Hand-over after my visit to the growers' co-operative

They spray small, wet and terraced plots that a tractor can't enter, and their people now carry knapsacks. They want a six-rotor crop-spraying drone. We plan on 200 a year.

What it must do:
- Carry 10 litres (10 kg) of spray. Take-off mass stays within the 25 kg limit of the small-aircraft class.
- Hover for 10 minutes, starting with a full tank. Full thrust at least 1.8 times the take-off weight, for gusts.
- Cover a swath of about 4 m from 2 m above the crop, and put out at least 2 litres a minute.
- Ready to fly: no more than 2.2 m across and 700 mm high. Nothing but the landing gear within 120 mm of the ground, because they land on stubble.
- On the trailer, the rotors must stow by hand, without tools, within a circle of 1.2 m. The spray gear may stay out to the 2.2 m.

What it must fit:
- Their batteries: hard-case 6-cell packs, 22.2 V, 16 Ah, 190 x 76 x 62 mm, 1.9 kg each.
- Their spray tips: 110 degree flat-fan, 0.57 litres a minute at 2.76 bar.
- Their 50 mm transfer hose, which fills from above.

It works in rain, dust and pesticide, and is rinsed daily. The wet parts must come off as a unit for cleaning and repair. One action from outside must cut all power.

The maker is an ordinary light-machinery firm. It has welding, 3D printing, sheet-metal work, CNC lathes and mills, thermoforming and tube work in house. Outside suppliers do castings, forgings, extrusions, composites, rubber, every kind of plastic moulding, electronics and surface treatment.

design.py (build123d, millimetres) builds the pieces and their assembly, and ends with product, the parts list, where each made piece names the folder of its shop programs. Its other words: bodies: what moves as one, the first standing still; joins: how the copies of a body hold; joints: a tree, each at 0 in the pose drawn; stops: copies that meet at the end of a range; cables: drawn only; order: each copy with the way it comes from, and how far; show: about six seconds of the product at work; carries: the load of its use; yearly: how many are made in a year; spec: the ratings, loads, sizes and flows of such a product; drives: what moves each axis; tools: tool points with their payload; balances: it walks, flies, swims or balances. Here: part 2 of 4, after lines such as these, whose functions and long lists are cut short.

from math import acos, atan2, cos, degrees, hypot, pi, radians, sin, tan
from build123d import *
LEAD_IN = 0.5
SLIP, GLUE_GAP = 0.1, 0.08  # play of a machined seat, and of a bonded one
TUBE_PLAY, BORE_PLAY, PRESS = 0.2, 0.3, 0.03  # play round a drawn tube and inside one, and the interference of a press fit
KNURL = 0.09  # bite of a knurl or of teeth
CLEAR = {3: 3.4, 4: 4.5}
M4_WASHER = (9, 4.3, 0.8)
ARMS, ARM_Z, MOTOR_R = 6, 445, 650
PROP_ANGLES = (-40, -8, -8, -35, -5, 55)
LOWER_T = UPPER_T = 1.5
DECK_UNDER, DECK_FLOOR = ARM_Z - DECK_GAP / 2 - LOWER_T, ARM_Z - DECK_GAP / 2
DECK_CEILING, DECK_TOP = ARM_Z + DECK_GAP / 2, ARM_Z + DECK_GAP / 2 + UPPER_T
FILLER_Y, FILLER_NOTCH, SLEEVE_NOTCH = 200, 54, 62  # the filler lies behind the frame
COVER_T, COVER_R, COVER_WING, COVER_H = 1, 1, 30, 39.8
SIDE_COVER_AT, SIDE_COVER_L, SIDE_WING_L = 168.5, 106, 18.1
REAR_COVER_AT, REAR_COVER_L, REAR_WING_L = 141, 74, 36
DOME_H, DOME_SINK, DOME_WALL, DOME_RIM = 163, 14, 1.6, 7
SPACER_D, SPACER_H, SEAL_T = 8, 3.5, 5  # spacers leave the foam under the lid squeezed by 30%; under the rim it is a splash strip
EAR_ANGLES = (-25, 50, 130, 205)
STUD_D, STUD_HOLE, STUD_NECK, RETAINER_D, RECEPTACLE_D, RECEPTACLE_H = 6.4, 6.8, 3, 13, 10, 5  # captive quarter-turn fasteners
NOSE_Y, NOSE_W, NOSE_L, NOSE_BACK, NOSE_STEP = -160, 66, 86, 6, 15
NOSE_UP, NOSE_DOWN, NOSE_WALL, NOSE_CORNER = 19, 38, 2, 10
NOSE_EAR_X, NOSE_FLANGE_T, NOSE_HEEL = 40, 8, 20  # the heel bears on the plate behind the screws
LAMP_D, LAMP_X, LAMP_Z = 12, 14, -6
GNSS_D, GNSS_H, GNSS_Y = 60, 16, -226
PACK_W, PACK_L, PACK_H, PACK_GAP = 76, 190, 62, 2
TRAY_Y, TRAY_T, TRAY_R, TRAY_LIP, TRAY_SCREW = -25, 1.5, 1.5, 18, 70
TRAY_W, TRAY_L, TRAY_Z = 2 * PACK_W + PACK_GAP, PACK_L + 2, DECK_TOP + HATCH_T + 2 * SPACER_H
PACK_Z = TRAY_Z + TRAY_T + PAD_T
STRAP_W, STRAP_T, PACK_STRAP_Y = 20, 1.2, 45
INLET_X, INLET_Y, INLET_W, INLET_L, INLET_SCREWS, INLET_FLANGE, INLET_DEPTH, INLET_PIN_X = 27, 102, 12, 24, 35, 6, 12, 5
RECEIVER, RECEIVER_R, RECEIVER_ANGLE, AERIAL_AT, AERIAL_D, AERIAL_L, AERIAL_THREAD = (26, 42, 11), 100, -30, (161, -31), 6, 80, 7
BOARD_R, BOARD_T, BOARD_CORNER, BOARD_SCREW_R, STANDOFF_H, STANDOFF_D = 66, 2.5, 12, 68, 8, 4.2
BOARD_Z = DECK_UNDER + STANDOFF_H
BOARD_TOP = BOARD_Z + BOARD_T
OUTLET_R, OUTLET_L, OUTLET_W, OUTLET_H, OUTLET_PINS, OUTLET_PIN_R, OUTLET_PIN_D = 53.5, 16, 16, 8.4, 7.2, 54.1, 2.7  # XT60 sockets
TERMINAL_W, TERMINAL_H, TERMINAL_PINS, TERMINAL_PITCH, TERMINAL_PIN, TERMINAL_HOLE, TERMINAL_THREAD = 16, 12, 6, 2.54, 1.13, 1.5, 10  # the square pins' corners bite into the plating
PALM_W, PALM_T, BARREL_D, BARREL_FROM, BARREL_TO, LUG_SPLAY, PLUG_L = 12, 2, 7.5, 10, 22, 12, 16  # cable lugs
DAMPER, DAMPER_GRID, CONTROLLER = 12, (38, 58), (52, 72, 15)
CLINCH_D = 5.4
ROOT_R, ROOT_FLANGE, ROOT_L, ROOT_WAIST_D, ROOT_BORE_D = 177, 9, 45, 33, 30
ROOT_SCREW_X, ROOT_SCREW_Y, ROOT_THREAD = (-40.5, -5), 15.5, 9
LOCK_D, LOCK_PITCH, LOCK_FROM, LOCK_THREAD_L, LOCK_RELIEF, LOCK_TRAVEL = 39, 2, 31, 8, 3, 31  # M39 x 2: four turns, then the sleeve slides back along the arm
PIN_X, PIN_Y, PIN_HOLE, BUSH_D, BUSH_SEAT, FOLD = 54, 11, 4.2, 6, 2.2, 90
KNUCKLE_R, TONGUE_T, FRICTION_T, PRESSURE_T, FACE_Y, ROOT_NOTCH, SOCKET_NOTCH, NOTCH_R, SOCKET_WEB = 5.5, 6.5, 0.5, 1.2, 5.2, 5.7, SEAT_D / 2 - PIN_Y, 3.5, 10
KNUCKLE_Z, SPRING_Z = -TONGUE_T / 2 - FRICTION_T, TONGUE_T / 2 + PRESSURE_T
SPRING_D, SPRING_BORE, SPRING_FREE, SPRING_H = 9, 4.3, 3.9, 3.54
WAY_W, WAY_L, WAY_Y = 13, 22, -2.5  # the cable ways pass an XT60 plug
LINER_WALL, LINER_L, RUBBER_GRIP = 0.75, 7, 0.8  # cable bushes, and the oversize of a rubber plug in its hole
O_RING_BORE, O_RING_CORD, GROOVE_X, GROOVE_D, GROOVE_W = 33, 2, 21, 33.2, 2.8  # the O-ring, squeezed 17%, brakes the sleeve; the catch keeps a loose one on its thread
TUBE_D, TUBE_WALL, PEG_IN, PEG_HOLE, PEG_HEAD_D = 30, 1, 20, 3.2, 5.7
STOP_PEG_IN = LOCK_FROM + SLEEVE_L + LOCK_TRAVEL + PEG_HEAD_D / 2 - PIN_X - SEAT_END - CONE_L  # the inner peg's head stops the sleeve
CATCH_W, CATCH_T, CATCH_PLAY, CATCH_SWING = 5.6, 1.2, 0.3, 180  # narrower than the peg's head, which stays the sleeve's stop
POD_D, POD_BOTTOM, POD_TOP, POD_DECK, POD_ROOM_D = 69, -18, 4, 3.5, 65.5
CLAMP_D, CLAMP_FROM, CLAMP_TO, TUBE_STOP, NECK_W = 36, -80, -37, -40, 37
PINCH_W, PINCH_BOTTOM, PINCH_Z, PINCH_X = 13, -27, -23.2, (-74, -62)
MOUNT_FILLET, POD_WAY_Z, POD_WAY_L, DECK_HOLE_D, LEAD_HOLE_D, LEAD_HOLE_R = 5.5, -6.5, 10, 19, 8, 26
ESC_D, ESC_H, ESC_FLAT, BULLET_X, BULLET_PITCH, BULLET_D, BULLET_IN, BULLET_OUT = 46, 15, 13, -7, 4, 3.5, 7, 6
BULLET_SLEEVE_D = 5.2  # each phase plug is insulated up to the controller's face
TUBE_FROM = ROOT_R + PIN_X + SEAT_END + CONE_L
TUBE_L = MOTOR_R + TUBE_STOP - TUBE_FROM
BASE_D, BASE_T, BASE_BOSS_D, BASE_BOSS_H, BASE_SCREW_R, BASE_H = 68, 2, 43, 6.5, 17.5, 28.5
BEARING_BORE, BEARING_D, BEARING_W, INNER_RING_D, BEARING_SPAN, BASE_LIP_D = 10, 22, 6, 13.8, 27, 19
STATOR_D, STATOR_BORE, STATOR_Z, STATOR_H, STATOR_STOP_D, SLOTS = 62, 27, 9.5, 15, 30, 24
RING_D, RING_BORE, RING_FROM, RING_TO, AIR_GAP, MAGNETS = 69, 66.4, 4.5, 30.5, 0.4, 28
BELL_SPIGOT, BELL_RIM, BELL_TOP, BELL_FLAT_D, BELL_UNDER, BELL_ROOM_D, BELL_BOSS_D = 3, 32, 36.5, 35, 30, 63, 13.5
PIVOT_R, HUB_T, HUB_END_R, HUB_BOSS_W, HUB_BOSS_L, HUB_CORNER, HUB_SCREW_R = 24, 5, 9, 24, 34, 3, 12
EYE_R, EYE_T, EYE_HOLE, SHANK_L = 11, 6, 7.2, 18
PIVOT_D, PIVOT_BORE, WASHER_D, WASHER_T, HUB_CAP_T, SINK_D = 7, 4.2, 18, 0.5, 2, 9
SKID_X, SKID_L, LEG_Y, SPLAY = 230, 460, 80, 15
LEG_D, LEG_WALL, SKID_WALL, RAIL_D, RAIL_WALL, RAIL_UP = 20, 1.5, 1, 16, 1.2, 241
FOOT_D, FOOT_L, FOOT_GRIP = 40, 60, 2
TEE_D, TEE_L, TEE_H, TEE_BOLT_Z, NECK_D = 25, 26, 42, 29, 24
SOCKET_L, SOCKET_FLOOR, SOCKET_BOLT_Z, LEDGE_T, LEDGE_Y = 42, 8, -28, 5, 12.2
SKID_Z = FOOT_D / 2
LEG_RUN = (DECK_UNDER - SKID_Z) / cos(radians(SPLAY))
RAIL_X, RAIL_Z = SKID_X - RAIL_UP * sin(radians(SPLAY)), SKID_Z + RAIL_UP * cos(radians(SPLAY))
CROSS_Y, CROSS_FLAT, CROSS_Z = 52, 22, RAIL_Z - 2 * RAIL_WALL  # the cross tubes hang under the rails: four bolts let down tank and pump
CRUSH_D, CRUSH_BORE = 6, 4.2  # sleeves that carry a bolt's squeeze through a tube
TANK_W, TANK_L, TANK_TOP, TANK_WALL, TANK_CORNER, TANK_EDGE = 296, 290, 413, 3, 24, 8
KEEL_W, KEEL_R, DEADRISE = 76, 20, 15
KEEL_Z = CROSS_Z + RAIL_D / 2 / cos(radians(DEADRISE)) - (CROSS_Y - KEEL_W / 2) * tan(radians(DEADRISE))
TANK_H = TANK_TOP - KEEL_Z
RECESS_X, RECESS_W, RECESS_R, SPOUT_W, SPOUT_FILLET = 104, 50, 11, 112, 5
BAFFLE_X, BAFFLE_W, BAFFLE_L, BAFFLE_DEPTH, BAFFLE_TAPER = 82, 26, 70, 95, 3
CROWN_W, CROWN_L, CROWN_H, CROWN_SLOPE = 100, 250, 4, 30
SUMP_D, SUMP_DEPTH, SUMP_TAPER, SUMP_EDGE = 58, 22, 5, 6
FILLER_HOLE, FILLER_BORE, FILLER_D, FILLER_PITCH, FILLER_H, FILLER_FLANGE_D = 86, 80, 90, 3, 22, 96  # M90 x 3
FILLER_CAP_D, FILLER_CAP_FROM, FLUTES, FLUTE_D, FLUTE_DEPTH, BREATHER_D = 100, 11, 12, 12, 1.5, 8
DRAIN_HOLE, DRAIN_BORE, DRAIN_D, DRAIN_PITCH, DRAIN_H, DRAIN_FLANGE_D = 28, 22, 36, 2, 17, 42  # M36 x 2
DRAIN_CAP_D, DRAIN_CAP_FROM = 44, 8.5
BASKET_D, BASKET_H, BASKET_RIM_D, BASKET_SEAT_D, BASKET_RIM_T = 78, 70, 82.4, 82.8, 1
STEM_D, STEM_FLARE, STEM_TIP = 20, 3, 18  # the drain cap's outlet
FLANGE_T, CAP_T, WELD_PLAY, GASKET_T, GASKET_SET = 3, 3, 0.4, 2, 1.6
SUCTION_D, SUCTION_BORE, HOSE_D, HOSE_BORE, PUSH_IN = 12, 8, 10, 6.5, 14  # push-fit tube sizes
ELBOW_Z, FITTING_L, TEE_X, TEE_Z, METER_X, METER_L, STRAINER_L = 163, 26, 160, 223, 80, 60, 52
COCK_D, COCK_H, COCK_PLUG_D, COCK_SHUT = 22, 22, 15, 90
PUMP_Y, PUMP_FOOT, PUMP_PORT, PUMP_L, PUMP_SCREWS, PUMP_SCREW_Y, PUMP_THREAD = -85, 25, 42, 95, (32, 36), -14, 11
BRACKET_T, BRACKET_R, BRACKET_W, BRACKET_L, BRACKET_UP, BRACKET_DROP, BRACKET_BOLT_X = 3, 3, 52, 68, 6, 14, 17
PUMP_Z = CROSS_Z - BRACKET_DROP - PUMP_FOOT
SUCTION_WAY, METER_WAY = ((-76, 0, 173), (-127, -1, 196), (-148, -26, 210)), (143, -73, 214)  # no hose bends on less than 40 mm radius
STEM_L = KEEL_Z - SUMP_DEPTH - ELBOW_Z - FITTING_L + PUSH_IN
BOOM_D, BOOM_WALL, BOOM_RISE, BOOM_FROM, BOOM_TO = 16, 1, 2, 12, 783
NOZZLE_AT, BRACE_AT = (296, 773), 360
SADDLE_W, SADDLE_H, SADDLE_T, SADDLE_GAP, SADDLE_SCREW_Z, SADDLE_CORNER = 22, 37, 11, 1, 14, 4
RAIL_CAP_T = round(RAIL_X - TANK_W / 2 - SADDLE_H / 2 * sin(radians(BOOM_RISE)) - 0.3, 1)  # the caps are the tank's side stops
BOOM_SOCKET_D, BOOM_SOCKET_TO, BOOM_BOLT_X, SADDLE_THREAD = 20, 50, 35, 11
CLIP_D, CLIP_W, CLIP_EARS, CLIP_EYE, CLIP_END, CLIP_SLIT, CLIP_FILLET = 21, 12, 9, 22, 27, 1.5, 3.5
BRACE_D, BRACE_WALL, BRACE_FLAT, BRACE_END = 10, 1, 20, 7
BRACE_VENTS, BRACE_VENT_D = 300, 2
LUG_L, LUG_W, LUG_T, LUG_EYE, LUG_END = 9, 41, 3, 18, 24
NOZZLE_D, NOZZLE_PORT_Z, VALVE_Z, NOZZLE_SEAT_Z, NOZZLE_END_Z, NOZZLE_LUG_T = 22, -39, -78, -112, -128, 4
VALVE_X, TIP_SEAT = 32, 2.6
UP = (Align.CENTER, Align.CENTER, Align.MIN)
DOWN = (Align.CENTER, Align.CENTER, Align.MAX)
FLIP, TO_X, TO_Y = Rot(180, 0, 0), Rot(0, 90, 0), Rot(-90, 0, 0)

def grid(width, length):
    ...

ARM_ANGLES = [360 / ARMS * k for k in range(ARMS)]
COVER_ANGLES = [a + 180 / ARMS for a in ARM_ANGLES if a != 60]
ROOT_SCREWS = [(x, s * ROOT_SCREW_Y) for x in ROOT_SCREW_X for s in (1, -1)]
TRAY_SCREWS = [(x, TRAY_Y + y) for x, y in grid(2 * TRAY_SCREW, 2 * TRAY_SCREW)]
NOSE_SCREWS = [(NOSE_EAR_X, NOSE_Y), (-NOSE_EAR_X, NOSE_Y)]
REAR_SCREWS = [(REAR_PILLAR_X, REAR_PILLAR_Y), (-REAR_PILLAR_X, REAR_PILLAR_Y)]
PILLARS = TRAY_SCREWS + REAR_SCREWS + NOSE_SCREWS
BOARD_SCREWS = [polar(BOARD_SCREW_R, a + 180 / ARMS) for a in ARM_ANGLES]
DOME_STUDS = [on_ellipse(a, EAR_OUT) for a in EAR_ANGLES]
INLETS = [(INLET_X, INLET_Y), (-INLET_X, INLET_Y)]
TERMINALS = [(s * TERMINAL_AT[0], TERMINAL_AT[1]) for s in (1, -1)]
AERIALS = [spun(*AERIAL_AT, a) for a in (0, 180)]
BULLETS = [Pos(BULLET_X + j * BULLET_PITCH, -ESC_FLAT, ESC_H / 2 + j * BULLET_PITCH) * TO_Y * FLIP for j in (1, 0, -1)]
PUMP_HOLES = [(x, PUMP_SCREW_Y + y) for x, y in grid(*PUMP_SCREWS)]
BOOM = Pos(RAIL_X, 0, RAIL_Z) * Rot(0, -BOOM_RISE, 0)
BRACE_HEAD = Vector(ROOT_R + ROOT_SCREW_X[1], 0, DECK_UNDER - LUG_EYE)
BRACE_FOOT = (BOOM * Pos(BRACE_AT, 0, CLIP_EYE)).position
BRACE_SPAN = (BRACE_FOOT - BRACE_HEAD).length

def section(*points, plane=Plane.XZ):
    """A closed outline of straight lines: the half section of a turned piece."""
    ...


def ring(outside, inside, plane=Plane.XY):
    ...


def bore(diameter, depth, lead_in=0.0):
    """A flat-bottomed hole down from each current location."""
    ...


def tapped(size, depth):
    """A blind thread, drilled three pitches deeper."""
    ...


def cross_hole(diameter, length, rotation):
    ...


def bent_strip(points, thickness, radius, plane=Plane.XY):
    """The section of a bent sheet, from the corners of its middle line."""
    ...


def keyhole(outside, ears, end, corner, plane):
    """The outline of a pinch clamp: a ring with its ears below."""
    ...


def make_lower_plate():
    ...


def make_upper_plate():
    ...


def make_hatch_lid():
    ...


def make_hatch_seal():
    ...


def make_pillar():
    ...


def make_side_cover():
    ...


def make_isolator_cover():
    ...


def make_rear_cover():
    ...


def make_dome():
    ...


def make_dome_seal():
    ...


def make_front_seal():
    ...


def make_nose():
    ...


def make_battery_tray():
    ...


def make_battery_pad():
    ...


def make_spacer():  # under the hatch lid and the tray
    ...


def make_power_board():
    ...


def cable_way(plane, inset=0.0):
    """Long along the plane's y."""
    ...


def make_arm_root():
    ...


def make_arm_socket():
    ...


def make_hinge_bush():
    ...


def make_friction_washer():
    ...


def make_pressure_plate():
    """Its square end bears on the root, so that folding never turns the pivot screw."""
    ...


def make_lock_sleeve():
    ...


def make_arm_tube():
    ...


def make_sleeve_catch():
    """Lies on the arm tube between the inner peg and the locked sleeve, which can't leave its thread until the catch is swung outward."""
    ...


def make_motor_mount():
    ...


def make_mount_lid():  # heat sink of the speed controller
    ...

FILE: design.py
def flattened_tube(diameter, wall, span, end, flat, drop=0.0):
    """A tube along X with both ends pressed shut, drop under its axis, and a hole in each, span apart."""
    wide, tip = pi * (diameter - wall) / 2 + wall, span / 2 + end
    neck = tip - flat - 1.2 * diameter
    with BuildPart() as tube:
        extrude(ring(diameter, diameter - 2 * wall, Plane.YZ), neck)
        for inset, mode in ((0, Mode.ADD), (wall, Mode.SUBTRACT)):
            with BuildSketch(Plane.YZ.offset(neck)):
                SlotOverall(diameter - 2 * inset + 0.002, diameter - 2 * inset)
            with BuildSketch(Plane.YZ.offset(tip - flat)), Locations((0, -drop)):
                SlotOverall(wide - 2 * inset, max(2 * (wall - inset), 0.02))
            loft(mode=mode)
        with BuildSketch(Plane.YZ.offset(tip - flat)), Locations((0, -drop)):
            SlotOverall(wide, 2 * wall)
        extrude(amount=flat)
        with Locations((span / 2, 0)):
            cross_hole(CLEAR[4], diameter, (0, 0, 0))
        mirror(about=Plane.YZ)
    return tube.part


def make_cross_tube():  # carries the tank and ties the legs
    blank = flattened_tube(RAIL_D, RAIL_WALL, 2 * RAIL_X, CROSS_FLAT / 2, CROSS_FLAT, RAIL_D / 2 - RAIL_WALL)
    with BuildPart() as tube:
        add(blank)
        with GridLocations(2 * BRACKET_BOLT_X, 0, 2, 1):
            cross_hole(CRUSH_D + SLIP, 2 * RAIL_D, (90, 0, 0))
    return tube.part


def make_crush_sleeve():
    with BuildPart() as sleeve:
        extrude(ring(CRUSH_D, CRUSH_BORE), RAIL_D)
    return sleeve.part


def make_skid():
    with BuildPart() as skid:
        extrude(ring(LEG_D, LEG_D - 2 * SKID_WALL, Plane.XZ), SKID_L / 2, both=True)
        with GridLocations(0, 2 * LEG_Y, 1, 2):
            cross_hole(PEG_HOLE, 2 * LEG_D, (0, 90, 0))
    return skid.part


def tee_outline():
    with BuildSketch(Plane.XZ) as outline:
        Circle(TEE_D / 2)
        Rectangle(TEE_D, TEE_D / 2, align=(Align.CENTER, Align.MIN))
    return outline.sketch


def make_skid_tee():
    with BuildPart() as tee:
        extrude(tee_outline(), TEE_L / 2, both=True)
        Cylinder(NECK_D / 2, TEE_H, align=UP)
        with Locations((0, 0, TEE_H)):
            bore(LEG_D + TUBE_PLAY, TEE_H - TEE_D / 2, LEAD_IN)
        with Locations(Pos(0, TEE_L / 2, 0) * TO_Y):
            bore(LEG_D + TUBE_PLAY, TEE_L, LEAD_IN)
        cross_hole(PEG_HOLE, 2 * TEE_D, (0, 90, 0))
        with Locations((0, 0, TEE_BOLT_Z)):
            cross_hole(PEG_HOLE, 2 * TEE_D, (90, 0, 0))
    return tee.part


def make_skid_foot():
    with BuildPart() as foot:
        extrude(ring(FOOT_D, LEG_D - FOOT_GRIP), FOOT_L)
    return foot.part


# Tank


def tank_plan(inset):
    with BuildSketch() as plan:
        RectangleRounded(TANK_W, TANK_L, TANK_CORNER)
        with Locations((0, FILLER_Y / 2)):
            SlotCenterToCenter(FILLER_Y, SPOUT_W, rotation=90)
        fillet([v for v in plan.vertices() if abs(abs(v.X) - SPOUT_W / 2) < 0.01 and v.Y < FILLER_Y - 1], SPOUT_FILLET)
        with Locations(grid(2 * RECESS_X + TANK_W, 2 * LEG_Y)):  # recesses that pass the legs and break the slosh
            RectangleRounded(TANK_W, RECESS_W, RECESS_R, mode=Mode.SUBTRACT)
        fillet([v for v in plan.vertices() if abs(abs(v.X) - TANK_W / 2) < 0.01 and abs(v.Y) < LEG_Y + RECESS_W / 2 + 1], RECESS_R)
        if inset:
            offset(amount=-inset)
    return plan.sketch


def tank_body(inset):
    """The tank as a solid, inset by a wall: V bottom, sump, a crown that stiffens the roof, and two baffle pockets, open downward so that nothing stands in them."""
    reach = FILLER_Y + SPOUT_W
    rise, top = (reach - KEEL_W / 2) * tan(radians(DEADRISE)), TANK_H - inset
    with BuildPart() as body:
        extrude(tank_plan(inset).moved(Pos(0, 0, -1)), top + 1)
        with BuildSketch(Plane.YZ) as side:
            Polygon((-KEEL_W / 2, 0), (KEEL_W / 2, 0), (reach, rise), (reach, 2 * TANK_H), (-reach, 2 * TANK_H), (-reach, rise), align=None)
            fillet(side.vertices().group_by(Axis.Y)[0], KEEL_R)
            if inset:
                offset(amount=-inset)
        extrude(amount=TANK_W, both=True, mode=Mode.INTERSECT)
        fillet([e for e in body.edges() if abs(e.tangent_at().Z) < 0.9 and not (e.length > TANK_W / 2 and abs(e.center().X) < 1 and abs(e.center().Y) < KEEL_W)], TANK_EDGE - inset)
        with BuildSketch(Plane.XY.offset(inset)), GridLocations(2 * BAFFLE_X, 0, 2, 1):
            SlotOverall(BAFFLE_L + 2 * inset, BAFFLE_W + 2 * inset)
        extrude(amount=BAFFLE_DEPTH, taper=BAFFLE_TAPER, mode=Mode.SUBTRACT)
        fillet([e for e in body.edges(Select.LAST) if abs(e.tangent_at().Z) < 0.5 and e.center().Z > inset + 1], SUMP_EDGE + inset)
        fillet([e for mouth in body.faces().sort_by(Axis.Z)[0].inner_wires() for e in mouth.edges()], TANK_EDGE - inset)
        with BuildSketch(Plane.XY.offset(top)):
            SlotCenterToCenter(CROWN_L - CROWN_W, CROWN_W - 2 * inset * tan(radians(CROWN_SLOPE / 2)), rotation=90)
        extrude(amount=CROWN_H, taper=90 - CROWN_SLOPE)
        fillet([e for e in body.edges(Select.LAST) if abs(e.tangent_at().Z) < 0.1], TANK_EDGE)
        with Locations((0, 0, inset)):
            Cone(SUMP_D / 2 - inset - SUMP_DEPTH * tan(radians(SUMP_TAPER)), SUMP_D / 2 - inset, SUMP_DEPTH, align=DOWN)
        low, high = body.edges(Select.LAST).filter_by(GeomType.CIRCLE).sort_by(Axis.Z)
        fillet(low, SUMP_EDGE - inset)
        fillet(high, TANK_WALL + inset)
    return body.part


def make_tank():
    outside, room = tank_body(0), tank_body(TANK_WALL)
    with BuildPart() as tank:
        add(outside)
        add(room, mode=Mode.SUBTRACT)
        with Locations((0, FILLER_Y, TANK_H)):
            bore(FILLER_HOLE, 2 * TANK_WALL)
        with Locations(Pos(0, 0, -SUMP_DEPTH) * FLIP):
            bore(DRAIN_HOLE, 2 * TANK_WALL)
    return tank.part


def neck_profile(hole, flange, thread, pitch, height):
    """A neck that is spin-welded into the tank: spigot, flange, relief, thread."""
    spigot, core, lead = (hole - WELD_PLAY) / 2, thread / 2 - 0.7 * pitch, 0.7 * pitch
    return [(spigot, -TANK_WALL), (spigot, 0), (flange / 2, 0), (flange / 2, FLANGE_T), (core, FLANGE_T), (core, FLANGE_T + 1.5 * pitch),
            (thread / 2, FLANGE_T + 1.5 * pitch + lead), (thread / 2, height - lead), (core, height)]


def make_filler_neck():
    with BuildPart() as neck:
        revolve(section((FILLER_BORE / 2, -TANK_WALL), *neck_profile(FILLER_HOLE, FILLER_FLANGE_D, FILLER_D, FILLER_PITCH, FILLER_H), (FILLER_BORE / 2, FILLER_H)), Axis.Z)
        with Locations((0, 0, FILLER_H)):
            bore(BASKET_SEAT_D, BASKET_RIM_T)
    return neck.part


def make_drain_neck():
    with BuildPart() as neck:
        revolve(section((DRAIN_BORE / 2, -TANK_WALL), *neck_profile(DRAIN_HOLE, DRAIN_FLANGE_D, DRAIN_D, DRAIN_PITCH, DRAIN_H), (DRAIN_BORE / 2, DRAIN_H)), Axis.Z)
    return neck.part


def cap_profile(outside, start, thread, pitch, height):
    """A screw cap, from its gasket seat round to its top edge."""
    seat, relief = height + GASKET_SET, height + GASKET_SET - 1.5 * pitch
    return [(thread / 2 + 0.3, seat), (thread / 2 + 0.3, relief), (thread / 2, relief), (thread / 2, start), (outside / 2, start), (outside / 2, seat + CAP_T - 1), (outside / 2 - 1, seat + CAP_T)]


def make_filler_cap():
    seat = FILLER_H + GASKET_SET
    with BuildPart() as cap:
        revolve(section((BREATHER_D / 2, seat), *cap_profile(FILLER_CAP_D, FILLER_CAP_FROM, FILLER_D, FILLER_PITCH, FILLER_H), (BREATHER_D / 2, seat + CAP_T)), Axis.Z)
        with Locations((0, 0, seat + CAP_T)), PolarLocations((FILLER_CAP_D + FLUTE_D) / 2 - FLUTE_DEPTH, FLUTES):
            bore(FLUTE_D, seat)
    return cap.part


def stem_profile():
    """From the top of the drain cap: a stout stem, then the tip that the push-fit valve grips."""
    top, stem, tip, step = DRAIN_H + GASKET_SET + CAP_T, STEM_D / 2, SUCTION_D / 2, STEM_L - STEM_TIP
    return [(stem + STEM_FLARE, top), (stem, top + STEM_FLARE), (stem, step - stem + tip), (tip, step), (tip, STEM_L - LEAD_IN), (tip - LEAD_IN, STEM_L)]


def make_drain_cap():
    with BuildPart() as cap:
        revolve(section((SUCTION_BORE / 2, DRAIN_H + GASKET_SET), *cap_profile(DRAIN_CAP_D, DRAIN_CAP_FROM, DRAIN_D, DRAIN_PITCH, DRAIN_H), *stem_profile(), (SUCTION_BORE / 2, STEM_L)), Axis.Z)
    return cap.part


def make_filler_gasket():
    with BuildPart() as gasket:
        extrude(ring(FILLER_D - 1, FILLER_BORE - 2), GASKET_T)
    return gasket.part


def make_drain_gasket():
    with BuildPart() as gasket:
        extrude(ring(DRAIN_D - 1, DRAIN_BORE), GASKET_T)
    return gasket.part


def make_pump_bracket():
    back, low = -BRACKET_T / 2, BRACKET_T / 2 - BRACKET_DROP
    with BuildPart() as bracket:
        extrude(bent_strip([(back, BRACKET_UP), (back, low), (-BRACKET_L, low)], BRACKET_T, BRACKET_R, Plane.YZ), BRACKET_W / 2, both=True)
        with GridLocations(2 * BRACKET_BOLT_X, 0, 2, 1):
            cross_hole(CLEAR[4], 4 * BRACKET_T, (90, 0, 0))
        with Locations([(x, y + PUMP_Y + CROSS_Y + RAIL_D / 2, BRACKET_T - BRACKET_DROP) for x, y in PUMP_HOLES]):
            bore(CLEAR[4], BRACKET_T)
    return bracket.part


# Boom


def saddle(thickness):
    """Half of the clamp on a rail."""
    with BuildPart() as half:
        with BuildSketch(Plane.YZ.offset(SADDLE_GAP / 2)):
            RectangleRounded(SADDLE_W, SADDLE_H, SADDLE_CORNER)
        extrude(amount=thickness - SADDLE_GAP / 2)
        cross_hole(RAIL_D, SADDLE_W, (90, 0, 0))
    return half.part


def make_boom_root():
    half = saddle(SADDLE_T)
    with BuildPart() as root:
        add(half)
        with Locations((0, 0, SADDLE_SCREW_Z), (0, 0, -SADDLE_SCREW_Z)):
            cross_hole(CLEAR[4], 2 * SADDLE_T, (0, 90, 0))
        with BuildSketch(Plane.YZ.offset(SADDLE_T)):
            Circle(BOOM_SOCKET_D / 2)
        extrude(amount=BOOM_SOCKET_TO - SADDLE_T)
        with Locations(Pos(BOOM_SOCKET_TO, 0, 0) * TO_X):
            bore(BOOM_D + TUBE_PLAY, BOOM_SOCKET_TO - BOOM_FROM, LEAD_IN)
        with Locations((BOOM_BOLT_X, 0, 0)):
            cross_hole(PEG_HOLE, SADDLE_W, (90, 0, 0))
    return root.part


def make_rail_cap():
    half = saddle(RAIL_CAP_T)
    with BuildPart() as cap:
        add(half)
        with Locations([Pos(SADDLE_GAP / 2, 0, s * SADDLE_SCREW_Z) * TO_X * FLIP for s in (1, -1)]):
            tapped(4, SADDLE_THREAD)
    return cap.part


def make_boom_tube():
    with BuildPart() as tube:
        extrude(ring(BOOM_D, BOOM_D - 2 * BOOM_WALL, Plane.YZ), BOOM_TO - BOOM_FROM)
        with Locations((BOOM_BOLT_X - BOOM_FROM, 0, 0)):
            cross_hole(PEG_HOLE, 2 * BOOM_D, (90, 0, 0))
    return tube.part


def make_boom_clamp():
    with BuildPart() as clamp:
        extrude(keyhole(CLIP_D, CLIP_EARS, CLIP_END, CLIP_FILLET, Plane.YZ), CLIP_W / 2, both=True)
        with Locations(Pos(CLIP_W / 2, 0, 0) * TO_X):
            bore(BOOM_D, CLIP_W, LEAD_IN)
        Box(CLIP_W, CLIP_SLIT, CLIP_END, align=DOWN, mode=Mode.SUBTRACT)
        with Locations((0, 0, -CLIP_EYE)):
            cross_hole(CLEAR[4], CLIP_D, (90, 0, 0))
    return clamp.part


def make_brace():
    blank = flattened_tube(BRACE_D, BRACE_WALL, BRACE_SPAN, BRACE_END, BRACE_FLAT)
    with BuildPart() as brace:
        add(blank)
        with GridLocations(BRACE_VENTS, 0, 2, 1):
            cross_hole(BRACE_VENT_D, 2 * BRACE_D, (90, 0, 0))  # drains
    return brace.part


def lug_outline():
    with BuildSketch(Plane.YZ) as outline:
        Rectangle(LUG_W, LUG_T, align=(Align.CENTER, Align.MAX))
        Rectangle(CLIP_EARS, LUG_END, align=(Align.CENTER, Align.MAX))
        fillet([v for v in outline.vertices() if abs(v.X) < CLIP_EARS and v.Y > -LUG_T - 1], CLIP_FILLET)
        fillet(outline.vertices().group_by(Axis.Y)[0], 1.5)
    return outline.sketch


def make_brace_lug():
    with BuildPart() as lug:
        extrude(lug_outline(), LUG_L / 2, both=True)
        with GridLocations(0, 2 * ROOT_SCREW_Y, 1, 2):
            bore(CLEAR[4], LUG_T)
        with Locations((0, 0, -LUG_EYE)):
            cross_hole(CLEAR[4], LUG_W, (90, 0, 0))
    return lug.part


# Standard parts


def make_screw(standard, size, length):
    head, high = {"ISO4762": {3: (5.5, 3), 4: (7, 4)}, "ISO7380": {3: (5.7, 1.65), 4: (7.6, 2.2), 6: (10.5, 3.3)}, "ISO10642": {4: (SINK_D - 0.04, 0)}}[standard][size]
    crown = {"ISO4762": [(head / 2, 0), (head / 2, 0.9 * high), (0.45 * head, high)],
             "ISO7380": [(head / 2, 0), (head / 2, 0.15 * high), (0.42 * head, 0.55 * high), (0.25 * head, high)],
             "ISO10642": [(head / 2, 0)]}[standard]
    under = (size - head) / 2 if standard == "ISO10642" else 0
    with BuildPart() as screw:
        revolve(section((0, -length), (size / 2, -length), (size / 2, under), *crown, (0, high)), Axis.Z)
        with BuildSketch(Plane.XY.offset(high)):
            RegularPolygon((size + (2 if standard == "ISO4762" else 1)) / 4, 6, major_radius=False)
        extrude(amount=-0.35 * size, mode=Mode.SUBTRACT)
    return screw.part


def make_locknut(size):
    flats, body, high = {3: (5.5, 2.4, 4), 4: (7, 3.2, 5)}[size]
    with BuildPart() as nut:
        with BuildSketch():
            RegularPolygon(flats / 2, 6, major_radius=False)
        extrude(amount=body)
        Cylinder(0.45 * flats, high, align=UP)
        Hole(size / 2)
    return nut.part


def make_thin_nut():
    with BuildPart() as nut:
        with BuildSketch():
            RegularPolygon(5, 6, major_radius=False)
            Circle(AERIAL_D / 2, mode=Mode.SUBTRACT)
        extrude(amount=3)
    return nut.part


def make_ring(outside, inside, height):
    with BuildPart() as part:
        extrude(ring(outside, inside), height)
    return part.part


def make_revolved(*points):
    with BuildPart() as part:
        revolve(section(*points), Axis.Z)
    return part.part


def make_case(width, length, height, corner=3):
    with BuildPart() as case:
        Box(width, length, height, align=UP)
        fillet(case.edges().filter_by(Axis.Z), corner)
        chamfer(case.faces().sort_by(Axis.Z)[-1].edges(), corner / 3)
    return case.part


def make_clinch_nut():
    return make_revolved((2, -0.9), (CLINCH_D / 2, -0.9), (CLINCH_D / 2, 0), (3.95, 0), (3.95, 2), (2, 2))


def make_dome_stud():
    """Wing head above; below, a neck and a cross bar that turns under the receptacle's spring."""
    catch = DOME_WALL + SPACER_H + UPPER_T + RECEPTACLE_H
    with BuildPart() as stud:
        revolve(section((0, -catch), (STUD_NECK / 2, -catch), (STUD_NECK / 2, 2 - catch), (STUD_D / 2, 2 - catch), (STUD_D / 2, 0), (RETAINER_D / 2, 0), (RETAINER_D / 2, 1), (4, 2), (0, 2)), Axis.Z)
        with Locations((0, 0, -catch)):
            Box(STUD_D - 1, STUD_NECK, 2, align=DOWN)
        with BuildSketch(Plane.YZ), Locations((0, 7)):
            RectangleRounded(20, 11, 4)
        extrude(amount=1, both=True)
    return stud.part


def make_stud_receptacle():
    with BuildPart() as receptacle:
        Cylinder((RECEPTACLE_D + KNURL) / 2, UPPER_T, align=UP)
        Cylinder(RETAINER_D / 2, RECEPTACLE_H, align=DOWN)
        with Locations((0, 0, UPPER_T)):
            bore(STUD_HOLE, UPPER_T + RECEPTACLE_H - 1, LEAD_IN)
        Box(STUD_NECK + 0.4, STUD_D - 0.6, RECEPTACLE_H, align=DOWN, mode=Mode.SUBTRACT)
    return receptacle.part


def make_o_ring():
    with BuildPart() as seal:
        Torus((O_RING_BORE + O_RING_CORD) / 2, O_RING_CORD / 2)
    return seal.part


def make_tube_plug(outside, wall):
    shank = (outside + RUBBER_GRIP) / 2 - wall
    return make_revolved((0, -12), (shank - 1, -12), (shank, -11), (shank, 0), (outside / 2, 0), (outside / 2, 2), (outside / 2 - 2, 4), (0, 4))


def make_cable_bush():
    with BuildPart() as bush:
        extrude(cable_way(Plane.YZ, SLIP / 2), LINER_L)
        extrude(cable_way(Plane.YZ, LINER_WALL), LINER_L, mode=Mode.SUBTRACT)
    return bush.part


def make_liner(hole, length):
    return make_ring(hole - SLIP, hole - 2 * LINER_WALL, length)


# Bought units


def make_stator():
    with BuildPart() as stator:
        with BuildSketch(Plane.XY.offset(STATOR_Z)):
            Circle(STATOR_D / 2)
            with PolarLocations(STATOR_D / 2, SLOTS, 180 / SLOTS):
                Rectangle(22, 1.6, mode=Mode.SUBTRACT)
            Circle(STATOR_BORE / 2, mode=Mode.SUBTRACT)
        extrude(amount=STATOR_H)
        with Locations((0, 0, STATOR_Z + STATOR_H / 2)), PolarLocations(25, SLOTS):
            Box(8, 3.6, STATOR_H + 5)  # coils
    return stator.part


def make_magnet_ring():
    with BuildPart() as rotor:
        with BuildSketch(Plane.XY.offset(STATOR_Z)):
            Circle(RING_D / 2 - 0.5)
            Circle(STATOR_D / 2 + AIR_GAP, mode=Mode.SUBTRACT)
            with PolarLocations(STATOR_D / 2, MAGNETS):
                Rectangle(4, 1.2, mode=Mode.SUBTRACT)
        extrude(amount=STATOR_H)
        extrude(ring(RING_D, RING_BORE, Plane.XY.offset(RING_FROM)), RING_TO - RING_FROM)
    return rotor.part


def make_speed_controller():
    """Supply and signal leads are potted in; the phases plug into its flat side."""
    with BuildPart() as controller:
        Cylinder(ESC_D / 2, ESC_H, align=UP)
        split(bisect_by=Plane.XZ.offset(ESC_FLAT), keep=Keep.BOTTOM)
        with Locations(BULLETS):
            bore(BULLET_D, BULLET_IN)
    return controller.part


def make_phase_plug():
    pin, sleeve = (BULLET_D + PRESS) / 2, BULLET_SLEEVE_D / 2
    return make_revolved((0, -BULLET_IN), (pin - LEAD_IN, -BULLET_IN), (pin, LEAD_IN - BULLET_IN), (pin, 0), (sleeve, 0), (sleeve, BULLET_OUT), (0, BULLET_OUT))


def make_aerial():
    return make_revolved((0, -AERIAL_L), (2, -AERIAL_L), (3, -14), (5, -10), (5, 0), (AERIAL_D / 2, 0), (AERIAL_D / 2, AERIAL_THREAD), (0, AERIAL_THREAD))


def make_power_terminal():
    with BuildPart() as terminal:
        Box(TERMINAL_W, TERMINAL_W, TERMINAL_H, align=UP)
        with GridLocations(TERMINAL_PITCH, TERMINAL_PITCH, TERMINAL_PINS, TERMINAL_PINS):
            Box(TERMINAL_PIN, TERMINAL_PIN, BOARD_T + 1, align=DOWN)
        with Locations((0, 0, TERMINAL_H)):
            bore(6, TERMINAL_THREAD)
    return terminal.part


def make_cable_lug():
    with BuildPart() as lug:
        with BuildSketch():
            Circle(PALM_W / 2)
            Rectangle(PALM_W, BARREL_FROM + 2, align=(Align.CENTER, Align.MIN))
            Circle(3.2, mode=Mode.SUBTRACT)
        extrude(amount=PALM_T)
        with Locations(Pos(0, BARREL_FROM, BARREL_D / 2 + 0.5) * TO_Y):
            Cylinder(BARREL_D / 2, BARREL_TO - BARREL_FROM, align=UP)
    return lug.part


def make_status_lamp():
    return make_revolved((0, -14), (LAMP_D / 2, -14), (LAMP_D / 2, 0), (7.5, 0), (7.5, 1.5), (5, 3), (0, 3.5))


def make_gnss():
    with BuildPart() as puck:
        Cylinder(GNSS_D / 2, GNSS_H, align=UP)
        fillet(puck.faces().sort_by(Axis.Z)[-1].edges(), 10)
    return puck.part


def make_battery_inlet():
    with BuildPart() as inlet:
        with BuildSketch():
            SlotCenterToCenter(INLET_SCREWS, INLET_W + 4)
        extrude(amount=INLET_FLANGE)
        with BuildSketch():
            RectangleRounded(INLET_L, INLET_W, 2)
        extrude(amount=-INLET_DEPTH)
        with BuildSketch(Plane.XY.offset(INLET_FLANGE)):
            add(keyed(INLET_L - 4, INLET_W - 3))
        extrude(amount=-10, mode=Mode.SUBTRACT)
        with Locations(FLIP), GridLocations(INLET_SCREWS, 0, 2, 1):
            bore(3, INLET_FLANGE)
    return inlet.part


def keyed(width, height):
    """A plug's section, with two corners off so that it fits one way only."""
    with BuildSketch() as face:
        Rectangle(width, height)
        chamfer(face.vertices().group_by(Axis.X)[-1], height / 4)
    return face.sketch


def make_plug(width, height, nose, body):
    with BuildPart() as plug:
        extrude(keyed(width, height), body)
        extrude(keyed(width - 4, height - 3), -nose)
    return plug.part


def make_isolator_plug():
    """A battery plug whose poles are bridged by a loop of lead, which is its handle."""
    body = make_plug(INLET_L, INLET_W, 10, PLUG_L)
    with BuildPart() as plug:
        add(body)
        with Locations((0, 0, PLUG_L + 8)):
            Torus(12, 3, rotation=(90, 0, 0))
    return plug.part


def make_motor_socket():
    with BuildPart() as socket:
        extrude(keyed(OUTLET_W, OUTLET_H), -OUTLET_L)
        extrude(keyed(OUTLET_W - 4, OUTLET_H - 3), -7, mode=Mode.SUBTRACT)
    return socket.part


def make_strap(corners, radius, plane):
    """A webbing loop drawn tight round corners of one radius."""
    with BuildPart() as strap:
        for grow, mode in ((STRAP_T, Mode.ADD), (0, Mode.SUBTRACT)):
            with BuildSketch(plane):
                Polygon(*corners, align=None)
                if radius + grow:
                    offset(amount=radius + grow)
            extrude(amount=STRAP_W / 2, both=True, mode=mode)
    return strap.part


def make_pack_strap():
    side, top = TRAY_W / 2, PACK_Z + PACK_H - TRAY_Z
    return make_strap([(side, 0), (side, top), (-side, top), (-side, 0)], 0, Plane.XZ)


def make_tank_strap():
    end = TANK_L / 2 - TANK_EDGE
    bilge = (end - KEEL_W / 2) * tan(radians(DEADRISE)) + TANK_EDGE / cos(radians(DEADRISE))
    half = [(CROSS_Y, CROSS_Z - KEEL_Z), (end, bilge), (end, TANK_H - TANK_EDGE)]
    return make_strap(half + [(-y, z) for y, z in reversed(half)], TANK_EDGE, Plane.YZ)


def make_buckle():
    with BuildPart() as buckle:
        with BuildSketch():
            RectangleRounded(34, 50, 4)
        extrude(amount=9)
        with Locations((0, 0, 9)):
            Box(STRAP_W + 4, 42, 6, mode=Mode.SUBTRACT)
        with Locations((0, 4, 6)):
            Box(STRAP_W + 1, 26, 5, align=UP)  # cam lever
    return buckle.part


def make_breather():
    return make_revolved((1.5, -6), ((BREATHER_D + RUBBER_GRIP) / 2, -6), ((BREATHER_D + RUBBER_GRIP) / 2, 0), (7, 0), (7, 3), (5, 5), (1.5, 5))


def make_filler_basket():
    wall, rim = BASKET_D / 2, BASKET_RIM_D / 2
    with BuildPart() as basket:
        revolve(section((0, -BASKET_H), (wall, -BASKET_H), (wall, -BASKET_RIM_T), (rim, -BASKET_RIM_T), (rim, 0), (wall - 1, 0), (wall - 1, 1 - BASKET_H), (0, 1 - BASKET_H)), Axis.Z)
        with Locations((0, 0, 3 - BASKET_H)), PolarLocations(wall, 6):
            Box(12, 30, 40, align=UP, mode=Mode.SUBTRACT)  # mesh windows
    return basket.part


def make_strainer():
    stem, passage = SUCTION_D / 2, SUCTION_BORE / 2
    return make_revolved((passage, -PUSH_IN), (stem, -PUSH_IN), (stem, 3), (11, 5), (11, STRAINER_L - 16), (stem + 3.5, STRAINER_L - 14), (stem + 3.5, STRAINER_L - 3), (stem + 2, STRAINER_L - 3),
                         (stem + 2, STRAINER_L), (stem, STRAINER_L), (stem, STRAINER_L - PUSH_IN), (passage, STRAINER_L - PUSH_IN))


def push_fit(ports, length, hose, passage):
    """Push-fit ports that meet at the origin, each with its collet."""
    with BuildPart() as fitting:
        Sphere(hose / 2 + 2.5)
        with Locations(ports):
            Cylinder(hose / 2 + 2, length, align=UP)
        with Locations([p * Pos(0, 0, length - 3) for p in ports]):
            Cylinder(hose / 2 + 3.5, PUSH_IN - 2, align=DOWN)
        Sphere(passage / 2 + 0.5, mode=Mode.SUBTRACT)
        with Locations([p * Pos(0, 0, length) for p in ports]):
            bore(hose, PUSH_IN)
            bore(passage, length)
    return fitting.part


def make_drain_valve():
    elbow = push_fit([Pos(), TO_X * FLIP], FITTING_L, SUCTION_D, SUCTION_BORE)
    with BuildPart() as valve:
        add(elbow)
        Cylinder(COCK_D / 2, COCK_H)
        with Locations(Pos(0, 0, -COCK_H / 2) * FLIP):
            bore(COCK_PLUG_D, COCK_H - 4)
        with Locations(FLIP, TO_X):
            bore(SUCTION_BORE, FITTING_L)
    return valve.part


def make_valve_plug():
    with BuildPart() as plug:
        with BuildSketch(Plane.XY.offset(-COCK_H / 2)):
            Circle(COCK_D / 2 - 1)
            SlotCenterPoint((-10, 0), (-22, 0), 6)  # lever
        extrude(amount=-5)
        with Locations((0, 0, -COCK_H / 2)):
            Cylinder((COCK_PLUG_D - SLIP) / 2, COCK_H - 4, align=UP)
        Sphere(SUCTION_BORE / 2 + 0.5, mode=Mode.SUBTRACT)
        with Locations(FLIP, TO_X):
            bore(SUCTION_BORE, COCK_H)
    return plug.part


def make_hose_tee():
    return push_fit([TO_X, TO_X * FLIP, TO_Y * FLIP], FITTING_L, HOSE_D, HOSE_BORE)


def make_flow_meter():
    with BuildPart() as meter:
        Cylinder(16, 24)
        chamfer(meter.edges().filter_by(GeomType.CIRCLE), 2)
        Cylinder(HOSE_D / 2 + 3.5, METER_L, rotation=(0, 90, 0))
        with Locations([side * Pos(0, 0, METER_L / 2) for side in (TO_X, TO_X * FLIP)]):
            bore(HOSE_D, PUSH_IN)
            bore(HOSE_BORE, METER_L / 2)
    return meter.part


def pump_rotor_section(play):
    """Along the shaft: eccentric, bearing journals and armature."""
    return section((0, -16 + play), (8 + play, -16 + play), (8 + play, -28 - play), (3 + play / 10, -28 - play), (3 + play / 10, -48 + play), (13 + play, -48 + play),
                   (13 + play, -82 - play), (3 + play / 10, -82 - play), (3 + play / 10, -PUMP_L), (0, -PUMP_L), plane=Plane.XY)


def make_pump():
    with BuildPart() as pump:
        with BuildSketch(Plane.XZ):
            RectangleRounded(48, 48, 8)
        extrude(amount=14, both=True)
        revolve(section((0, 0), (23, 0), (23, -44), (21, -46), (21, 2 - PUMP_L), (19, -PUMP_L), (0, -PUMP_L), plane=Plane.XY), Axis.Y)
        with Locations((0, PUMP_SCREW_Y, PUMP_FOOT)):
            Box(PUMP_SCREWS[0] + 10, PUMP_SCREWS[1] + 10, 12, align=DOWN)
        Cylinder(SUCTION_D / 2 + 3.5, 2 * PUMP_PORT, rotation=(0, 90, 0))
        for side, hose in ((TO_X, HOSE_D), (TO_X * FLIP, SUCTION_D)):
            with Locations(side * Pos(0, 0, PUMP_PORT)):
                bore(hose, PUSH_IN)
                bore(HOSE_BORE, PUMP_PORT)
        revolve(pump_rotor_section(0.5), Axis.Y, mode=Mode.SUBTRACT)
        with Locations([(x, y, PUMP_FOOT) for x, y in PUMP_HOLES]):
            bore(4, PUMP_THREAD)
    return pump.part


def make_pump_rotor():
    with BuildPart() as rotor:
        revolve(pump_rotor_section(0), Axis.Y)
        with Locations((0, -22, 8)):
            Box(16, 12, 4, mode=Mode.SUBTRACT)
    return rotor.part


def make_nozzle_body(ports):
    """Hangs from a boom clamp: hose ports above, anti-drip valve on the outer side, threaded outlet below."""
    top = -CLIP_END - 1
    with BuildPart() as body:
        revolve(section((0, top), (NOZZLE_D / 2, top), (NOZZLE_D / 2, NOZZLE_SEAT_Z + 12), (9, NOZZLE_SEAT_Z + 12), (9, NOZZLE_SEAT_Z), (0, NOZZLE_SEAT_Z)), Axis.Z)
        with BuildSketch(Plane.XZ.offset(-CLIP_EARS / 2)):
            with Locations((0, top)):
                SlotCenterToCenter(2 * (-CLIP_EYE - top), CLIP_W, rotation=90)
            with Locations((0, -CLIP_EYE)):
                Circle(CLEAR[4] / 2, mode=Mode.SUBTRACT)
        extrude(amount=-NOZZLE_LUG_T)
        with Locations([Pos(0, 0, NOZZLE_PORT_Z) * p for p in ports]):
            Cylinder(HOSE_D / 2 + 3.5, FITTING_L, align=UP)
        with Locations(Pos(0, 0, VALVE_Z) * TO_X):
            Cylinder(10, VALVE_X, align=UP)
        with Locations([Pos(0, 0, NOZZLE_PORT_Z) * p * Pos(0, 0, FITTING_L) for p in ports]):
            bore(HOSE_D, PUSH_IN)
            bore(HOSE_BORE, FITTING_L)
        with Locations(Pos(0, 0, NOZZLE_SEAT_Z) * FLIP):
            bore(8, NOZZLE_PORT_Z - NOZZLE_SEAT_Z + 5)
            bore(13.2, 20)
    return body.part


def make_anti_drip_valve():
    return make_revolved((0, 0), (10, 0), (10, -10), (14, -10), (14, 4), (9, 8), (7, 12), (0, 12))


def make_nozzle_screen():
    with BuildPart() as screen:
        revolve(section((0, 18), (6, 18), (6, 0), (8.5, 0), (8.5, -1), (5, -1), (5, 17), (0, 17)), Axis.Z)
        with Locations((0, 0, 9)):
            Box(20, 5, 12, mode=Mode.SUBTRACT)  # mesh windows
    return screen.part


def make_spray_tip():
    end = NOZZLE_END_Z - NOZZLE_SEAT_Z + TIP_SEAT
    with BuildPart() as tip:
        revolve(section((3.5, 0), (7.5, 0), (7.5, -2), (6, -2), (6, end + 2), (4, end), (0.5, end), (0.5, end + 3), (3.5, end + 5)), Axis.Z)
        with Locations((0, 0, end)):
            Box(14, 2, 2, rotation=(45, 0, 0), mode=Mode.SUBTRACT)  # the notch that spreads the fan
    return tip.part


def make_nozzle_cap():
    with BuildPart() as cap:
        revolve(section((9, 10), (14, 10), (14, -2), (10, -8), (6.1, -8), (6.1, -4.6), (9, -4.6)), Axis.Z)
        with Locations((0, 0, 4)), PolarLocations(14, 6):
            Box(3, 3, 12)
    return cap.part


def make_hose(outside, inside, *points):
    """A hose through points: the first two and the last two are the straight ends that sit in the fittings."""
    a, b, *middle, c, d = map(Vector, points)
    with BuildPart() as hose:
        with BuildLine() as path:
            Line(a, b)
            Spline(b, *middle, c, tangents=[b - a, d - c])
            Line(c, d)
        sweep(ring(outside, inside, Plane(a, z_dir=b - a)), path.wire())
    return hose.part


def port(nozzle, way):
    """The mouth and the floor of a nozzle's hose port."""
    return [(BOOM * Pos(NOZZLE_AT[nozzle] + way * x, 0, NOZZLE_PORT_Z)).position for x in (FITTING_L + 1, FITTING_L - PUSH_IN)]


def fitted(x, y, z, way):
    """The floor and the mouth of a port whose mouth lies at x, y, z and faces that way."""
    return [Vector(x, y, z) - Vector(way) * PUSH_IN, Vector(x, y, z) + Vector(way)]


def make_suction_hose():
    return make_hose(SUCTION_D, SUCTION_BORE, *fitted(-FITTING_L, 0, ELBOW_Z, (-1, 0, 0)), *SUCTION_WAY, *fitted(-PUMP_PORT - STRAINER_L, PUMP_Y, PUMP_Z, (-1, 0, 0))[::-1])


def make_meter_hose():
    return make_hose(HOSE_D, HOSE_BORE, *fitted(METER_X + METER_L / 2, PUMP_Y, PUMP_Z, (1, 0, 0)), METER_WAY, *fitted(TEE_X, -FITTING_L, TEE_Z, (0, -1, 0))[::-1])


def make_right_hose():
    return make_hose(HOSE_D, HOSE_BORE, *fitted(TEE_X + FITTING_L, 0, TEE_Z, (1, 0, 0)), (320, 0, 209), *port(0, -1))


def make_left_hose():
    return make_hose(HOSE_D, HOSE_BORE, *fitted(TEE_X - FITTING_L, 0, TEE_Z, (-1, 0, 0)), (0, 35, 235), (-100, 18, 233), (-200, 3, 221), (-320, 0, 213), *[p.rotate(Axis.Z, 180) for p in port(0, -1)])

def make_boom_hose():
    return make_hose(HOSE_D, HOSE_BORE, *port(0, 1)[::-1], (690, 0, 223), *port(1, -1))


# Where things stand

ARM = [Pos(0, 0, ARM_Z) * Rot(0, 0, a) for a in ARM_ANGLES]
ROOT = [a * Pos(ROOT_R, 0, 0) for a in ARM]
POD = [a * Pos(MOTOR_R, 0, 0) for a in ARM]
MOTOR = [p * Pos(0, 0, POD_TOP) for p in POD]
ROTOR = [m * Rot(0, 0, prop - arm) for m, prop, arm in zip(MOTOR, PROP_ANGLES, ARM_ANGLES)]
HUB = [r * Pos(0, 0, BELL_TOP) for r in ROTOR]
PIVOT = [h * Rot(0, 0, a) * Pos(PIVOT_R, 0, 0) for h in HUB for a in (0, 180)]
BLADE = [p * Pos(0, 0, HUB_T + WASHER_T + EYE_T / 2) for p in PIVOT]
OUTLET = [Rot(0, 0, a) * Pos(OUTLET_R + OUTLET_L, 0, BOARD_TOP + OUTLET_H / 2) * TO_X * Rot(0, 0, 90) for a in ARM_ANGLES]
SIDES = [Pos(), Rot(0, 0, 180)]
LEG = [s * Pos(SKID_X, y, SKID_Z) * Rot(0, -SPLAY, 0) for s in SIDES for y in (LEG_Y, -LEG_Y)]
SKID = [s * Pos(SKID_X, 0, SKID_Z) * Rot(0, -SPLAY, 0) for s in SIDES]
SKID_END = [s * way * Pos(0, 0, SKID_L / 2) for s in SKID for way in (TO_Y, TO_Y * FLIP)]
BOOMS = [s * BOOM for s in SIDES]
NOZZLE = [b * Pos(x, 0, 0) for x in NOZZLE_AT for b in BOOMS]
BRACE_CLAMP = [b * Pos(BRACE_AT, 0, 0) * FLIP for b in BOOMS]
BRACE = [s * Pos((BRACE_HEAD + BRACE_FOOT) / 2 + (0, CLIP_EARS / 2 + BRACE_WALL, 0)) * Rot(0, degrees(atan2(BRACE_HEAD.Z - BRACE_FOOT.Z, BRACE_FOOT.X - BRACE_HEAD.X)), 0) * TO_Y for s in SIDES]
FILLER, DRAIN = Pos(0, FILLER_Y, TANK_TOP), Pos(0, 0, KEEL_Z - SUMP_DEPTH) * FLIP
PUMP, BRACKET = Pos(0, PUMP_Y, PUMP_Z), Pos(0, -CROSS_Y - RAIL_D / 2, CROSS_Z)
PACKS = [(s * (PACK_W + PACK_GAP) / 2, TRAY_Y) for s in (1, -1)]
CONTROLLER_Z = BOARD_TOP + DAMPER
HINGE = [r * Pos(PIN_X, PIN_Y, 0) for r in ROOT]
COVER = [Rot(0, 0, a - 90) * Pos(0, SIDE_COVER_AT, ARM_Z) for a in COVER_ANGLES]
INLET = [Pos(x, y, DECK_TOP) for x, y in INLETS]
ISOLATOR = COVER[0] * Pos(0, COVER_T / 2, 0) * TO_Y
CABLE_LUG = [Pos(x, y, BOARD_TOP + TERMINAL_H) * Rot(0, 0, s * LUG_SPLAY) for (x, y), s in zip(TERMINALS, (-1, 1))]
RADIO = Rot(0, 0, RECEIVER_ANGLE) * Pos(RECEIVER_R, 0, DECK_FLOOR)
STUD = [Pos(x, y, DECK_TOP) * Rot(0, 0, a) for (x, y), a in zip(DOME_STUDS, EAR_ANGLES)]

# Bolts with a locknut: the place of the head, and the length that they grip
LEG_BOLTS = [(leg * head, grip) for head, grip in ((Pos(0, NECK_D / 2, TEE_BOLT_Z) * TO_Y, NECK_D), (Pos(NECK_D / 2, 0, LEG_RUN + SOCKET_BOLT_Z) * TO_X, NECK_D), (Pos(TEE_D / 2, 0, 0) * TO_X, TEE_D)) for leg in LEG]
CROSS_BOLTS = [(Pos(x, y, CROSS_Z - RAIL_D / 2) * FLIP, RAIL_D + 2 * RAIL_WALL + M4_WASHER[2]) for x, y in grid(2 * RAIL_X, 2 * CROSS_Y)]
BRACKET_BOLTS = [(BRACKET * Pos(s * BRACKET_BOLT_X, RAIL_D, 0) * TO_Y, BRACKET_T + RAIL_D) for s in (1, -1)]
BOOM_BOLTS = [(b * Pos(BOOM_BOLT_X, BOOM_SOCKET_D / 2, 0) * TO_Y, BOOM_SOCKET_D) for b in BOOMS]
BRACE_BOLTS = [(s * Pos(p + (0, CLIP_EARS / 2 + 2 * BRACE_WALL, 0)) * TO_Y, CLIP_EARS + 2 * BRACE_WALL) for p in (BRACE_HEAD, BRACE_FOOT) for s in SIDES]
NOZZLE_BOLTS = [(n * Pos(0, CLIP_EARS / 2 + NOZZLE_LUG_T, -CLIP_EYE) * TO_Y, CLIP_EARS + NOZZLE_LUG_T) for n in NOZZLE]


def nuts(bolts):
    return [head * Pos(0, 0, -grip) * FLIP for head, grip in bolts]


def put(piece, places):
    return [piece.moved(place) for place in places]


def level(points, z, turn=Pos()):
    return [Pos(x, y, z) * turn for x, y in points]


def within(frames, places):
    return [frame * place for frame in frames for place in places]


if __name__ == "__main__":
    under_roots = within(ROOT, level(ROOT_SCREWS, DECK_UNDER - ARM_Z, FLIP))
    at_lugs = [under_roots[4 * k + j] for k in (0, ARMS // 2) for j in (2, 3)]
    bearings = within(MOTOR, [Pos(), Pos(0, 0, BEARING_SPAN - BEARING_W)])
    boom_clamp = make_boom_clamp()
    assembly = Compound(children=[
        Pos(0, 0, DECK_UNDER) * make_lower_plate(),  # Lower plate-1
        Pos(0, 0, DECK_CEILING) * make_upper_plate(),  # Upper plate-1
        *put(make_pillar(), level(PILLARS, DECK_FLOOR)),  # Pillar
        *put(make_side_cover(), COVER[1:]),  # Side cover
        COVER[0] * make_isolator_cover(),  # Isolator cover-1
        Pos(0, REAR_COVER_AT, ARM_Z) * make_rear_cover(),  # Rear cover-1
        *put(make_arm_root(), ROOT),  # Arm root
        *put(make_screw("ISO7380", 4, 8), within(ROOT, level(ROOT_SCREWS, DECK_TOP - ARM_Z))),  # Upper root screw
        *put(make_screw("ISO7380", 4, 8), [p for p in under_roots if not any(p is q for q in at_lugs)]),  # Lower root screw
        *put(make_screw("ISO7380", 4, 12), [p * Pos(0, 0, LUG_T) for p in at_lugs]),  # Lug screw
        *put(make_screw("ISO7380", 3, 8), level(TRAY_SCREWS + REAR_SCREWS, DECK_UNDER, FLIP)),  # Lower pillar screw
        *put(make_screw("ISO7380", 3, 8), level(REAR_SCREWS + NOSE_SCREWS, DECK_TOP)),  # Upper pillar screw
        Pos(0, 0, DECK_TOP + SPACER_H) * make_dome(),  # Dome-1
        Pos(0, 0, DECK_TOP) * make_dome_seal(),  # Dome seal-1
        Pos(0, 0, DECK_TOP) * make_front_seal(),  # Front seal-1
        *put(make_stud_receptacle(), within(STUD, [Pos(0, 0, -UPPER_T)])),  # Stud receptacle
        *put(make_ring(RETAINER_D, STUD_D - KNURL, SPACER_H), STUD),  # Stud retainer
        *put(make_dome_stud(), within(STUD, [Pos(0, 0, SPACER_H + DOME_WALL)])),  # Dome stud
        Pos(0, NOSE_Y, DECK_UNDER) * make_nose(),  # Nose-1
        *put(make_screw("ISO7380", 3, 16), level(NOSE_SCREWS, DECK_UNDER - NOSE_FLANGE_T, FLIP)),  # Nose screw
        *put(make_status_lamp(), [Pos(s * LAMP_X, NOSE_Y - NOSE_L, DECK_UNDER + LAMP_Z) * TO_Y * FLIP for s in (1, -1)]),  # Status lamp
        Pos(0, GNSS_Y, DECK_UNDER + NOSE_UP) * make_gnss(),  # Satellite receiver-1
        *put(make_ring(STANDOFF_D, 3, STANDOFF_H), level(BOARD_SCREWS, DECK_UNDER)),  # Standoff
        Pos(0, 0, BOARD_Z) * make_power_board(),  # Power board-1
        *put(make_screw("ISO7380", 3, 6), level(BOARD_SCREWS, BOARD_TOP)),  # Board screw
        *put(make_motor_socket(), OUTLET),  # Motor socket
        *put(make_plug(OUTLET_W, OUTLET_H, 7, PLUG_L), OUTLET),  # Motor plug
        *put(make_case(DAMPER, DAMPER, DAMPER, 1), level(grid(*DAMPER_GRID), BOARD_TOP)),  # Damper
        Pos(0, 0, CONTROLLER_Z) * make_case(*CONTROLLER),  # Flight controller-1
        RADIO * make_case(*RECEIVER),  # Radio receiver-1
        *put(make_aerial(), level(AERIALS, DECK_UNDER)),  # Aerial
        *put(make_thin_nut(), level(AERIALS, DECK_FLOOR)),  # Aerial nut
        *put(make_power_terminal(), level(TERMINALS, BOARD_TOP)),  # Power terminal
        *put(make_cable_lug(), CABLE_LUG),  # Cable lug
        *put(make_screw("ISO7380", 6, 10), within(CABLE_LUG, [Pos(0, 0, PALM_T)])),  # Terminal screw
        *put(make_battery_inlet(), INLET + [ISOLATOR]),  # Battery socket
        *put(make_screw("ISO7380", 3, 6), within([*within(INLET, [Pos(0, 0, -UPPER_T)]), ISOLATOR * Pos(0, 0, -COVER_T)], [Pos(s * INLET_SCREWS / 2, 0, 0) * FLIP for s in (1, -1)])),  # Inlet screw
        *put(make_plug(INLET_L, INLET_W, 10, PLUG_L), level(INLETS, DECK_TOP + INLET_FLANGE)),  # Battery plug
        ISOLATOR * Pos(0, 0, INLET_FLANGE) * make_isolator_plug(),  # Isolator plug-1
        Pos(0, 0, DECK_TOP) * make_hatch_seal(),  # Hatch seal-1
        Pos(0, 0, DECK_TOP + SPACER_H) * make_hatch_lid(),  # Hatch lid-1
        *put(make_spacer(), level(TRAY_SCREWS, DECK_TOP) + level(TRAY_SCREWS, TRAY_Z - SPACER_H)),  # Spacer
        Pos(0, TRAY_Y, TRAY_Z) * make_battery_tray(),  # Battery tray-1
        *put(make_screw("ISO7380", 3, 20), level(TRAY_SCREWS, TRAY_Z + TRAY_T)),  # Tray screw
        Pos(0, TRAY_Y, TRAY_Z + TRAY_T) * make_battery_pad(),  # Battery pad-1
        *put(make_case(PACK_W, PACK_L, PACK_H), level(PACKS, PACK_Z)),  # Battery
        *put(make_pack_strap(), [Pos(0, TRAY_Y + s * PACK_STRAP_Y, TRAY_Z) for s in (1, -1)]),  # Battery strap
        *put(make_lock_sleeve(), within(ROOT, [Pos(LOCK_FROM, 0, 0) * TO_X])),  # Lock sleeve
        *put(make_friction_washer(), within(HINGE, [Pos(0, 0, KNUCKLE_Z)])),  # Friction washer
        *put(make_pressure_plate(), within(HINGE, [Pos(0, 0, TONGUE_T / 2)])),  # Pressure plate
        *put(make_ring(SPRING_D, SPRING_BORE, SPRING_H), within(HINGE, [Pos(0, 0, SPRING_Z)])),  # Hinge spring
        *put(make_screw("ISO7380", 4, 20), within(HINGE, [Pos(0, 0, SPRING_Z + SPRING_H)])),  # Hinge screw
        *put(make_hinge_bush(), within(HINGE, [Pos(0, 0, KNUCKLE_Z - BUSH_SEAT)])),  # Hinge bush
        *put(make_arm_socket(), within(ROOT, [Pos(PIN_X, 0, 0)])),  # Arm socket
        *put(make_o_ring(), within(ROOT, [Pos(PIN_X + GROOVE_X, 0, 0) * TO_X])),  # Lock ring
        *put(make_cable_bush(), within(ROOT, [Pos(PIN_X + x, WAY_Y, 0) for x in (-LEAD_IN - LINER_L, LEAD_IN)]) + within(POD, [Pos(TUBE_STOP, 0, POD_WAY_Z) * TO_Y])),  # Cable bush
        *put(make_liner(LEAD_HOLE_D, POD_DECK + BASE_T), within(MOTOR, [Pos(0, LEAD_HOLE_R, -POD_DECK)])),  # Phase bush
        *put(make_arm_tube(), within(ARM, [Pos(TUBE_FROM, 0, 0)])),  # Arm tube
        *put(make_sleeve_catch(), within(ARM, [Pos(TUBE_FROM + STOP_PEG_IN, 0, TUBE_D / 2)])),  # Sleeve catch
        *put(make_screw("ISO7380", 3, 6), within(ARM, [Pos(TUBE_FROM + STOP_PEG_IN, 0, TUBE_D / 2 + CATCH_T), Pos(TUBE_FROM + TUBE_L - PEG_IN, 0, CLAMP_D / 2)])),  # Peg screw
        *put(make_motor_mount(), POD),  # Motor mount
        *put(make_screw("ISO4762", 3, 12), within(POD, [Pos(x, PINCH_W / 2, PINCH_Z) * TO_Y for x in PINCH_X])),  # Pinch screw
        *put(make_mount_lid(), within(POD, [Pos(0, 0, POD_BOTTOM) * FLIP])),  # Mount lid
